**Visit note: rotor for a small spin rinse dryer**

The customer builds bench-top spin rinse dryers for 100 mm wafer lines. They need the rotor: the part that holds one cassette of 25 wafers while it is rinsed and spun dry. They would take 150 a year. Our works cost must stay under 900 euros.

**Machine**
- The bowl takes a rotor up to 225 mm in diameter and 190 mm long. The drive is rated for 3.5 kg, empty.
- The axis is nearly level, with the door end slightly raised. The rotor always stops with the cassette's open side up.
- The drive plate has a 25.4 mm spigot and four M6 holes on a 140 mm circle. Three are square (left, bottom, right). The top one is 15 degrees clockwise of vertical, seen from the door. Countersunk screws come with the machine.

**Cassette**
- High-profile SEMI E1: 143 mm long, 114.3 mm high, 25 slots at 4.76 mm, the first 14.53 mm from the leading end. Wafer centres sit 64 mm above the feet.
- It weighs 250 g, and the wafers 240 g.
- Locating pins on one upper side need 5 mm more room than the other side.
- Wall widths and end-wall height aren't on the data sheet. A sample comes with the order.

**Duty**
- Rinse at 100 to 300 rpm in deionised water, with traces of acid from the bench. Dry at up to 3,000 rpm in nitrogen at up to 80 °C.
- 100,000 runs without cracks or permanent bending, always with a full cassette.
- Loaded unbalance under 180 g mm.
- No metal may touch a wafer. Wafers may lift 3 mm at most when the open side points down.
- Operators load one-handed, in gloves, up to 1.5 mm high or low.

We are a precision fabrication shop with two skilled assemblers. There is no money for dedicated moulds or dies.

# The design

### What 3,000 rpm does to every gram

At 3,000 rpm the speed is 314 rad/s. A part 60 mm from the axis is flung outward with 0.060 × 314² / 9.81 = 600 times its weight. The rotor's own mass is therefore the main load. The wafers add little: 240 g lying 1.95 mm off the axis pull with 46 N.

The second load case is the slow rinse. The cassette turns upside down, and the wafers must stay in their slots without touching metal.

I draw the rotor standing on its back plate, with z along the axis. The side that is uppermost at loading is −y.

### An open cage round the cassette

The cassette needs a stop behind it, supports along it and an opening in front. I choose two discs joined by lengthwise members. A perforated drum round the same supports loses. In 2 mm sheet, half open, it adds π × 203 × 158 × 2 mm³ × 0.5, or 0.8 kg. That takes a 3.0 kg rotor to 3.8 kg, and the drum shadows half the spray.

Cutting the cage from solid also loses. A 203 × 171 mm billet weighs 44 kg, to leave 3 kg. Casting needs tooling that we can't pay for. So the cage is welded from plate, sheet and bar.

The steel is 316L, for the acid traces and because it welds and electropolishes well. Titanium would bring the cage to about 1.7 kg, but steel already meets the mass limit, and the cost aim decides for steel.

### Holding the cassette without a latch

The raised door end keeps the cassette against the back plate, so nothing has to be fastened. Two lower guides carry the feet at y = 64, and two upper guides stand over the top at y = −52. The 116 mm bay leaves 0.85 mm a side. The guides' front edges are dressed back by 1 mm, so they gather a cassette that arrives 1.85 mm high or low. One upper guide stands 5 mm further out, for the pins.

Each guide is a 29 × 29 × 2 mm angle with its corner inward, so that it gives a flat bearing face and opens outward to shed water. A round bar of the same 109 mm² would be 11.8 mm thick and have less than a third of the stiffness (950 against 3,400 mm⁴).

The lower guides' bearing legs would end at the ring's inner edge. An ear at the front carries each one outward and gives it 23 mm² of land. Widening the whole leg instead would add 25 g to each guide.

Four 6 mm side rods steer the walls. Their clear widths are 114 mm near the top and 103 mm lower down, to be confirmed on the sample. A bare rod would bow 0.4 mm at full speed. A 9.5 × 2 mm strip along its outer side raises the section from 64 to 890 mm⁴ in the plane of the bend.

### Keeping wafers in their slots

A hinged bar over the wafers would put some 300 N on its latch and pivot (54 g at 56 mm), and its joints would trap water. I use two fixed retaining rods instead, 58 mm apart. They run inside the cassette's open side and bend outward at the front, so the cassette slides in beneath them.

Each rod wears a clear PFA sleeve, 8 mm outside. A centred wafer clears the sleeves by √(29² + 47.5²) − 50 − 4 = 1.65 mm. With the cassette on its feet, a wafer lifts 1.95 mm before it rests on both. The sleeves run straight to 137 mm from the plate; the last wafer is at 129 mm.

### The rods that set the speed limit

A retaining rod and its sleeve weigh 0.275 g/mm, which gives 1.5 N/mm at 3,000 rpm. The wafers bring that to 1.7 N/mm. Taken as fixed at the plate and propped at the ring, the foot sees 1.7 × 155² / 8 = 5,100 N mm, or 240 MPa in a 6 mm rod. On the same sum a 5 mm rod reaches 320 MPa.

Cold-drawn bar yields at 310 MPa, but annealed 316L yields at only 170 MPa. A fillet weld at the plate's front face would soften the rod where it works hardest. Its life even at FAT 80 would be 2 × 10⁶ × (80/240)³ = 74,000 runs, which is too few. So the rods are pressed into 5.97 mm reamed holes and plug welded from behind.

The plate is 6.4 mm thick, which leaves 5.4 mm of grip. The edge pressure is 6 × 5,100 / (6 × 5.4²) = 175 MPa, or 195 MPa with the foot's side load. A 5 mm plate would leave 4 mm and nearly double it. Going up to 8 mm for both discs would bring the rotor to just over the 3.5 kg limit. An 8 mm plate alone would make it 3.4 kg, and is needed if 6.4 mm fails its test. The 195 MPa stands only at the hole's edge, and where it passes the plate's yield of 170 MPa the edge beds in and the pressure spreads along the grip. With the foot's side load of 5/8 × 1.7 × 155 = 165 N counted in, it evens out at 4 × (5,100 + 165 × 2.7) / (6 × 5.4²) = 127 MPa. That leaves out the press fit: its 0.03 mm would give 193,000 × 0.03 / (2 × 6) = 480 MPa if nothing yielded, so the hole yields on assembly, and the grip left must be worked out.

### Balanced for one load

The customer always runs full, so I balance the loaded rotor. Two weights and a small drilled spot under the ring correct the front plane, and two drilled pockets in the rear face correct the back one. An error of 1 mm in the cassette's assumed centre of mass is worth 250 g mm, which is more than the limit. Weights and pockets are therefore trimmed with the sample cassette in place.

### Making 150 a year

- **Plate and ring:** laser blanks, turned. The plate keeps stock on its rear face and bore, which are finished after welding in one chucking, so that they run true together.
- **Guides and strips:** one 2 mm sheet, laser cut. The guides are bent to a 2 mm inside radius. The upper guides are one part, and the lower pair is one blank bent either way.
- **Rods:** six lengths of ground 6 mm bar, bent to 10 or 18 mm radius, with straight ends for the clamp. The four side rods are one part. The upper pair is splayed 10 degrees, because a radial arm would pass the rim (102 against 101.6 mm).
- **Weights:** sawn from bar.

Bar, sheet, plate and PFA tube are bought. The screws come with the machine.

### Order of assembly

The plate goes on a fixture with a cassette-shaped mandrel. Strips come first, then the side rods are pressed in, then the guides are set against the mandrel. The retaining rods are pressed in and plug welded, and the warm sleeves are pushed over their free tips. The ring goes on next. The sleeves stop about 10 mm short of it, which leaves room for a copper chill while the tips are welded. The weights follow. Then the rear face and bore are finished, and the cage is balanced and electropolished.

### Check against the brief

- **Bowl:** met, 203.2 mm diameter of 225 and 171 mm long of 190.
- **Mass:** met, about 3.0 kg of 3.5 (plate 1.6, ring 0.47, the rest 0.95).
- **Drive plate:** met, 25.4 mm H7 bore and four countersunk holes, the odd one at 255 degrees.
- **Cassette length, height and pins:** met, 143 mm in 158 mm, 114.3 mm in 116 mm, and 5 mm extra. Width is to be tested on the sample. So is the end wall: the sleeves reach 6.8 mm below the cassette's top edge, and 8.5 mm when the cassette rises to the upper guides, so the wall must lie lower than that.
- **Loading:** the dressed edges gather 1.85 mm against 1.5 mm. They cover the top flanges out to 65 mm from the centre plane and the feet out to 53 mm, so this is to be tested on the sample, as is one-handed use.
- **Wafer lift:** met on round edges, 1.95 mm of 3. A wafer whose flat faces a sleeve can lift 3.6 mm, a miss, if its slot lets it shift 2.5 mm sideways. That case is to be tested; if the sample's slots allow a shift of more than 1.6 mm, at which the lift reaches 3 mm, the retaining rods must stand up to 0.7 mm closer to the wafers. **No metal on wafers:** met, only PFA reaches them.
- **No permanent bending at 3,000 rpm:** to be tested. The retaining rods' bar holds by the sum above. The edge pressure of 195 MPa in the plate's holes is over its own yield of 170 MPa, but evens out at 127 MPa, press fit not counted; the test must show that the rods stay straight and tight once the edges have bedded in. As plain beams the guides see 70 to 80 MPa and the side rods up to about 130 MPa, against the same 170 MPa, or about 150 MPa at 80 °C. The guides' joints at the ring, where only part of each section is welded, can see more.
- **100,000 runs:** to be tested. At 140 MPa the root of a load-carrying fillet weld (FAT 36) would last only 2 × 10⁶ × (36/140)³ = 34,000 runs, so the throats must be sized for 97 MPa or less. The retaining rods' feet have no weld at the plate's front face, but they see 240 MPa at the edge of a press fit, where fretting can start cracks; their life there is still to be calculated.
- **Unbalance:** to be tested on each rotor. A sideways shift of 0.37 mm uses up the 180 g mm (490 g × 0.37 mm), so the side rods must hold the sample closer than that.
- **80 °C:** the sleeves stay 0.06 mm tight, to be tested. **Acid traces:** to be tested.
- **Cost:** not costed; the sum against 900 euros is due before release. Stock material, shared parts and no dedicated tooling serve it.

Two trade-offs and an open hazard remain. The rotor suits one cassette type. It must not be spun empty, when it is about 1,200 g mm out of balance. At 3,000 rpm that shakes the dryer with 120 N, so its drive needs a vibration cut-out that stops the run-up; whether it has one is to be settled with the customer. Renewing a worn sleeve means freeing and rewelding a rod's tip, then balancing again.

### A shaking empty rotor

Nothing in the model below stops an empty run. That holds up its release: no rotor is delivered until the cut-out is settled.

design.py (build123d, millimetres) builds the pieces and their assembly, and ends with product, the parts list, where each made piece names the folder of its shop programs. Its other words: joins: how the copies of a body hold; flexible: thin and springy; order: each copy with the way it comes from, and how far; show: about six seconds of the product at work; stands: false if it is held, hung or bolted down; mounted: what a wall, door or bench holds; spins: how it spins; part_of: the larger machine; yearly: how many are made in a year; spec: the ratings, loads, sizes and flows of such a product.

FILE: design.py
"""Spin rinse dryer rotor for one cassette of 100 mm wafers, standing on its back plate."""
from math import atan2, copysign, cos, degrees, hypot, pi, radians, sin, sqrt, tan

from build123d import *


# Back plate and front ring
ROTOR_D = 203.2
LENGTH = 171
DISC_T = 6.4
RING_Z = LENGTH - DISC_T
SPAN = RING_Z - DISC_T
OPENING_D = 172
EDGE_BREAK = 0.4
BORE_D = 25.4  # H7, on the drive plate's 1 inch spigot
BOLT_PCD = 140
BOLT_ANGLES = (0, 90, 180, 255)  # the odd hole keys the rotor to its home position
BOLT_HOLE_D = 6.6
BOLT_SINK_D = 13.5  # the dryer's ISO 10642 M6 screws lie flush
POCKET_D, POCKET_DEPTH, POCKET_PCD = 12, 1.25, 184  # drilled balance pockets in the rear face
POCKET_ANGLES = (335, 350)
SPOT_D, SPOT_DEPTH, SPOT_AT = 6, 0.2, (66, -66)  # a drilled balance spot under the ring
DRILL_POINT = 118

# Guides: angles, placed by their outside corner round a SEMI E1 100 mm cassette
SHEET_T = 2
GUIDE_LEG = 29
GUIDE_BEND_R = 2
EAR_REACH, EAR_TIP, EAR_ROOT = 40, 4, 25  # an ear takes each lower guide's bearing leg 12 under the ring, behind a side rod
EAR = [(GUIDE_LEG, SPAN - EAR_ROOT), (EAR_REACH, SPAN - EAR_TIP), (EAR_REACH, SPAN), (GUIDE_LEG, SPAN)]
LEAD_IN, LEAD_IN_ANGLE = 1, 30  # the dressed edges that the cassette meets
LEAD_IN_Z = SPAN - LEAD_IN / tan(radians(LEAD_IN_ANGLE))
UPPER_LEAD_IN, LOWER_LEAD_IN = 14, 25  # lengths from the corner; the tips stay square for their welds
UPPER_X, UPPER_Y = 51.5, -52
PIN_ROOM = 5
LOWER_X, LOWER_Y = 28.5, 64  # 0.85 a side round a cassette 114.3 high

# Rods: each stands in the plate, its bend is a lead-in, and its arm lies under the ring
ROD_D = 6  # cold-drawn and ground bar, h6; it yields at 310 MPa or more
ROD_CHAMFER = 0.5
ROD_HOLE_D = 5.97  # reamed: the press fit takes the foot's bending, so no weld lies where that peaks
PLUG_DEPTH, PLUG_SINK_D = 0.5, 8  # room for a plug weld from behind
ARM_Z = RING_Z - ROD_D / 2  # the arms touch the ring, with no weld metal between
SIDE_BEND_R, SIDE_REACH = 10, 34
WALL_ROD_X, WALL_ROD_Y, WALL_ROD_SPLAY = 60, -32, -10
FOOT_ROD_X, FOOT_ROD_Y = 54.5, 24
FOOT_ROD_SPLAY = degrees(atan2(FOOT_ROD_Y, FOOT_ROD_X))  # radial
RETAINER_BEND_R, RETAINER_REACH = 18, 48
RETAINER_X, RETAINER_Y = 29, -47.5
SLEEVE_D, SLEEVE_REACH = 8, 22  # leaves room for a split copper chill on the arm while the tip is welded
SLEEVE_BORE = 5.9  # seamless tube, pushed on warm; it still grips at 80 C

# Stiffening strips: each lies under its rod's arm
STRIP_W, STRIP_H = 9.5, 150

# The rated load, where spinning holds it: the cassette on the lower guides, its 25 wafers against the sleeves
CASSETTE_GRAMS, CASSETTE_H = 250, 114.3
CASSETTE_Y = LOWER_Y - CASSETTE_H / 2  # its centre of mass
WAFERS_GRAMS, WAFER_D = 240, 100
WAFERS_Y = RETAINER_Y + sqrt(((WAFER_D + SLEEVE_D) / 2) ** 2 - RETAINER_X ** 2)

# The weights balance the loaded rotor in the ring's plane, the pockets in the plate's; sawn lengths and
# pocket depths are nominal, and are trimmed with the buyer's cassette in place. Each: length, width, height; x, y, turn
MAIN_WEIGHT, MAIN_WEIGHT_AT = (4.5, 32, 14), (1.5, 90, 90)
TRIM_WEIGHT, TRIM_WEIGHT_AT = (11, 8, 6), (-91, -5, 90)  # between the left side rods, with room for the torch
WEIGHT_EDGE_R = 1

# x, y and turn of each copy
SIDE_RODS = [(WALL_ROD_X, WALL_ROD_Y, WALL_ROD_SPLAY), (FOOT_ROD_X, FOOT_ROD_Y, FOOT_ROD_SPLAY),
             (-FOOT_ROD_X, FOOT_ROD_Y, 180 - FOOT_ROD_SPLAY), (-WALL_ROD_X, WALL_ROD_Y, 180 - WALL_ROD_SPLAY)]
RETAINERS = [(RETAINER_X, RETAINER_Y, -90), (-RETAINER_X, RETAINER_Y, -90)]
GUIDES = [(UPPER_X + PIN_ROOM, UPPER_Y, -90), (-UPPER_X, UPPER_Y, 180)]
ROD_HOLES = [(x, y) for x, y, _ in SIDE_RODS + RETAINERS]


def on_circle(d, angles):
    return [(round(d / 2 * cos(radians(a)), 2), round(d / 2 * sin(radians(a)), 2)) for a in angles]


BOLT_HOLES, POCKETS = on_circle(BOLT_PCD, BOLT_ANGLES), on_circle(POCKET_PCD, POCKET_ANGLES)


def disc(bore_d):
    with BuildPart() as part:
        with BuildSketch():
            Circle(ROTOR_D / 2)
            Circle(bore_d / 2, mode=Mode.SUBTRACT)
        extrude(amount=DISC_T)
        chamfer(part.edges().filter_by(GeomType.CIRCLE), EDGE_BREAK)
    return part.part


def drilling(d, depth):
    """What a drill takes out, from z = 0 up to its point."""
    point = d / 2 / tan(radians(DRILL_POINT / 2))
    with BuildPart() as part:
        with BuildSketch(Plane.XZ):
            Polygon((0, 0), (d / 2, 0), (d / 2, depth), (0, depth + point), align=None)
        revolve(axis=Axis.Z)
    return part.part


def angle():
    """Its outside corner stands on the origin, with the legs along +x and +y."""
    middle = SHEET_T / 2
    with BuildPart() as part:
        with BuildSketch():
            with BuildLine():
                FilletPolyline((GUIDE_LEG, middle), (middle, middle), (middle, GUIDE_LEG), radius=GUIDE_BEND_R + middle)
            trace(line_width=SHEET_T)
        extrude(amount=SPAN, dir=(0, 0, 1))
    return part.part


def lead_in(plane, length):
    """The wedge that is ground off the front edge of the leg square to that plane."""
    with BuildPart() as part:
        with BuildSketch(plane):
            Polygon((0, LEAD_IN_Z), (LEAD_IN, SPAN), (0, SPAN), align=None)
        extrude(amount=length, both=True)
    return part.part


def rod(bend_r, reach):
    """Rises from the plate and bends outward along +x."""
    with BuildPart() as part:
        with BuildLine(Plane.XZ) as path:
            FilletPolyline((0, PLUG_DEPTH), (0, ARM_Z), (reach, ARM_Z), radius=bend_r)
        with BuildSketch(Plane.XY.offset(PLUG_DEPTH)):
            Circle(ROD_D / 2)
        sweep(path=path.line)
        chamfer(part.faces().filter_by(GeomType.PLANE).edges(), ROD_CHAMFER)
    return part.part


def weight(length, width, height):
    """A length of flat bar that hangs from z = 0."""
    with BuildPart() as part:
        with BuildSketch(Plane.YZ):
            RectangleRounded(width, height, WEIGHT_EDGE_R, align=(Align.CENTER, Align.MAX))
        extrude(amount=length / 2, both=True)
    return part.part


def make_back_plate():
    pocket = drilling(POCKET_D, POCKET_DEPTH)
    with BuildPart() as part:
        add(disc(BORE_D))
        with Locations(Plane.XY.offset(DISC_T)), Locations(*BOLT_HOLES):
            CounterSinkHole(BOLT_HOLE_D / 2, BOLT_SINK_D / 2, counter_sink_angle=90)
        with Locations(*ROD_HOLES), Locations(Rot(X=180)):
            CounterSinkHole(ROD_HOLE_D / 2, PLUG_SINK_D / 2, counter_sink_angle=90)
        with Locations(*POCKETS):
            add(pocket, mode=Mode.SUBTRACT)
    return part.part


def make_front_ring():
    spot = drilling(SPOT_D, SPOT_DEPTH)
    with BuildPart() as part:
        add(disc(OPENING_D))
        with Locations(SPOT_AT):
            add(spot, mode=Mode.SUBTRACT)
    return part.part


def make_guide():
    """Both legs are dressed, so that it fits above the cassette on either side."""
    with BuildPart() as part:
        add(angle())
        for plane in (Plane.YZ, Plane.XZ):
            add(lead_in(plane, UPPER_LEAD_IN), mode=Mode.SUBTRACT)
    return part.part


def make_right_lower_guide():
    with BuildPart() as part:
        add(angle())
        with BuildSketch(Plane.XZ):
            Polygon(*EAR, align=None)
        extrude(amount=SHEET_T, dir=(0, 1, 0))
        add(lead_in(Plane.YZ, LOWER_LEAD_IN), mode=Mode.SUBTRACT)
    return part.part


def make_left_lower_guide():
    return mirror(make_right_lower_guide(), about=Plane.YZ)


def make_side_rod():
    return rod(SIDE_BEND_R, SIDE_REACH)


def make_retaining_rod():
    return rod(RETAINER_BEND_R, RETAINER_REACH)


def make_sleeve():
    with BuildPart() as part:
        with BuildLine(Plane.XZ) as path:
            FilletPolyline((0, DISC_T), (0, ARM_Z), (SLEEVE_REACH, ARM_Z), radius=RETAINER_BEND_R)
        with BuildSketch(Plane.XY.offset(DISC_T)):
            Circle(SLEEVE_D / 2)
            Circle(SLEEVE_BORE / 2, mode=Mode.SUBTRACT)
        sweep(path=path.line)
    return part.part


def make_strip():
    """Drawn about its rod's axis; the top corner nests in the rod's bend."""
    with BuildPart() as part:
        with BuildSketch(Plane.XZ) as outline:
            with Locations((ROD_D / 2, DISC_T)):
                Rectangle(STRIP_W, SPAN - ROD_D, align=Align.MIN)
                fillet(outline.vertices().group_by(Axis.Y)[-1].sort_by(Axis.X)[0], SIDE_BEND_R - ROD_D / 2)
                Rectangle(STRIP_W, STRIP_H, align=Align.MIN, mode=Mode.INTERSECT)
        extrude(amount=SHEET_T / 2, both=True)
    return part.part


def make_main_weight():
    return weight(*MAIN_WEIGHT)


def make_trim_weight():
    return weight(*TRIM_WEIGHT)


def place(x, y, turn, z=0):
    return Location((x, y, z), (0, 0, turn))


if __name__ == "__main__":
    assembly = Compound(children=[
        Location() * make_back_plate(),  # Back plate-1
        Location((0, 0, RING_Z)) * make_front_ring(),  # Front ring-1
        *[place(*at, DISC_T) * make_guide() for at in GUIDES],  # Guide
        Location((LOWER_X, LOWER_Y, DISC_T)) * make_right_lower_guide(),  # Right lower guide-1
        Location((-LOWER_X, LOWER_Y, DISC_T)) * make_left_lower_guide(),  # Left lower guide-1
        *[place(*at) * make_side_rod() for at in SIDE_RODS],  # Side rod
        *[place(*at) * make_strip() for at in SIDE_RODS],  # Strip
        *[place(*at) * make_retaining_rod() for at in RETAINERS],  # Retaining rod
        *[place(*at) * make_sleeve() for at in RETAINERS],  # Sleeve
        place(*MAIN_WEIGHT_AT, RING_Z) * make_main_weight(),  # Main weight-1
        place(*TRIM_WEIGHT_AT, RING_Z) * make_trim_weight(),  # Trim weight-1
    ])

RPM = 3000
UP, DOWN = [0, 0, 1], [0, 0, -1]
STEEL = {"material": "stainless steel 316L", "finish": "polished stainless steel"}


def copies(name, stations):
    return [f"{name}-{n + 1}" for n in range(len(stations))]


def flung(copy, grams, x, y):
    """The centrifugal load of a mass at x, y at full speed."""
    r = hypot(x, y)
    return {"on": copy, "newtons": round(grams * r * (RPM * pi / 30) ** 2 / 1e6), "way": [x / r, y / r, 0]}


lower_guides = ["Right lower guide-1", "Left lower guide-1"]
guides = copies("Guide", GUIDES) + lower_guides
side_rods, strips = copies("Side rod", SIDE_RODS), copies("Strip", SIDE_RODS)
retainers, sleeves = copies("Retaining rod", RETAINERS), copies("Sleeve", RETAINERS)
members, weights = guides + side_rods + retainers, ["Main weight-1", "Trim weight-1"]

product = {
    "name": "Spin rinse dryer rotor, 100 mm wafers",
    "yearly": 150,
    "part_of": "spin rinse dryer",
    "stands": False,  # in use it is bolted to the dryer's drive plate; off the machine it stands on its back plate
    "mounted": ["Back plate-1"],
    "pieces": {
        "Back plate": {"folder": "back_plate", **STEEL},
        "Front ring": {"folder": "front_ring", **STEEL},
        "Guide": {"folder": "guide", **STEEL},
        "Right lower guide": {"folder": "right_lower_guide", **STEEL},
        "Left lower guide": {"folder": "left_lower_guide", **STEEL},
        "Side rod": {"folder": "side_rod", **STEEL},
        "Strip": {"folder": "strip", **STEEL},
        "Retaining rod": {"folder": "retaining_rod", **STEEL},
        "Sleeve": {"folder": "sleeve", "material": "PFA", "finish": "clear", "flexible": True},
        "Main weight": {"folder": "main_weight", **STEEL},
        "Trim weight": {"folder": "trim_weight", **STEEL},
    },
    # TIG with 316L filler. Rod feet are plug welded from behind only; stitches along the strips,
    # fillets elsewhere, taken round the guides' tips; beads left undrawn
    "joins": [
        *[[copy, "Back plate-1", "press"] for copy in side_rods + retainers],
        *[[copy, "Back plate-1", "weld"] for copy in members + strips],
        *[[copy, "Front ring-1", "weld"] for copy in members + weights],
        *[[*pair, "weld"] for pair in zip(strips, side_rods)],
        *[[*pair, "press"] for pair in zip(sleeves, retainers)],
    ],
    "spins": {"axis": UP, "at": [0, 0, 0]},  # driven by the dryer's shaft, which lies nearly level
    "order": [  # a cassette-shaped mandrel, centred in the bore, locates the steel; it is tacked in this order and welded out once the ring is on
        {"put": ["Back plate-1"]},
        {"put": strips, "from": UP, "travel": 20},
        {"put": side_rods, "from": UP, "travel": LENGTH},
        {"put": guides, "from": UP, "travel": LENGTH},
        {"put": retainers, "from": UP, "travel": LENGTH},  # pressed in by a split collar, and plug welded now
        {"put": sleeves, "path": [[0, 0, SPAN], [0, -RETAINER_REACH, 0]]},  # warm, over the free tips and round the bends
        {"put": ["Front ring-1"], "from": UP, "travel": 20},  # the chills and a foil wrap shield the sleeves from its welds
        {"put": ["Main weight-1"], "from": [0, 1, 0], "travel": 30},
        {"put": ["Trim weight-1"], "from": [-1, 0, 0], "travel": 30},
    ],
    "show": [{"move": {"spin": 360}, "seconds": 3}, {"move": {"spin": 1800}, "seconds": 3}],
    "spec": {
        "size": [ROTOR_D, ROTOR_D, LENGTH], "grams": 3000, "wafer": 100, "rpm": RPM, "range_c": [15, 80],
        "wetted": ["Back plate-1", "Front ring-1", *members, *strips, *sleeves, *weights],
        "meets": ["deionised water", "N2"],
        "mates": [["Back plate-1", f"PCD {BOLT_PCD}"],
                  ["Back plate-1", f"drive spigot {BORE_D}", [0, 0, 0], DOWN],
                  ["Front ring-1", "cassette bay 100", [0, 0, LENGTH], UP]],
        # Each load is spread along its piece, and all act together
        "loads": [*[flung(copy, 140, x + copysign(GUIDE_LEG / 4, x), y - GUIDE_LEG / 4) for copy, (x, y, _) in zip(guides, GUIDES)],
                  *[flung(copy, 142 + CASSETTE_GRAMS / 2 * CASSETTE_Y / LOWER_Y, side * (LOWER_X + GUIDE_LEG / 3), LOWER_Y + GUIDE_LEG / 4)
                    for copy, side in zip(lower_guides, (1, -1))],  # with the cassette's push
                  *[flung(copy, 65, x + copysign(STRIP_W / 2, x), y) for copy, (x, y, _) in zip(side_rods, SIDE_RODS)],  # with their strips
                  *[flung(copy, 61, x, y - RETAINER_REACH / 8) for copy, (x, y, _) in zip(retainers, RETAINERS)],  # with sleeves and the wafers' push
                  flung("Main weight-1", 16, *MAIN_WEIGHT_AT[:2])],
    },
}
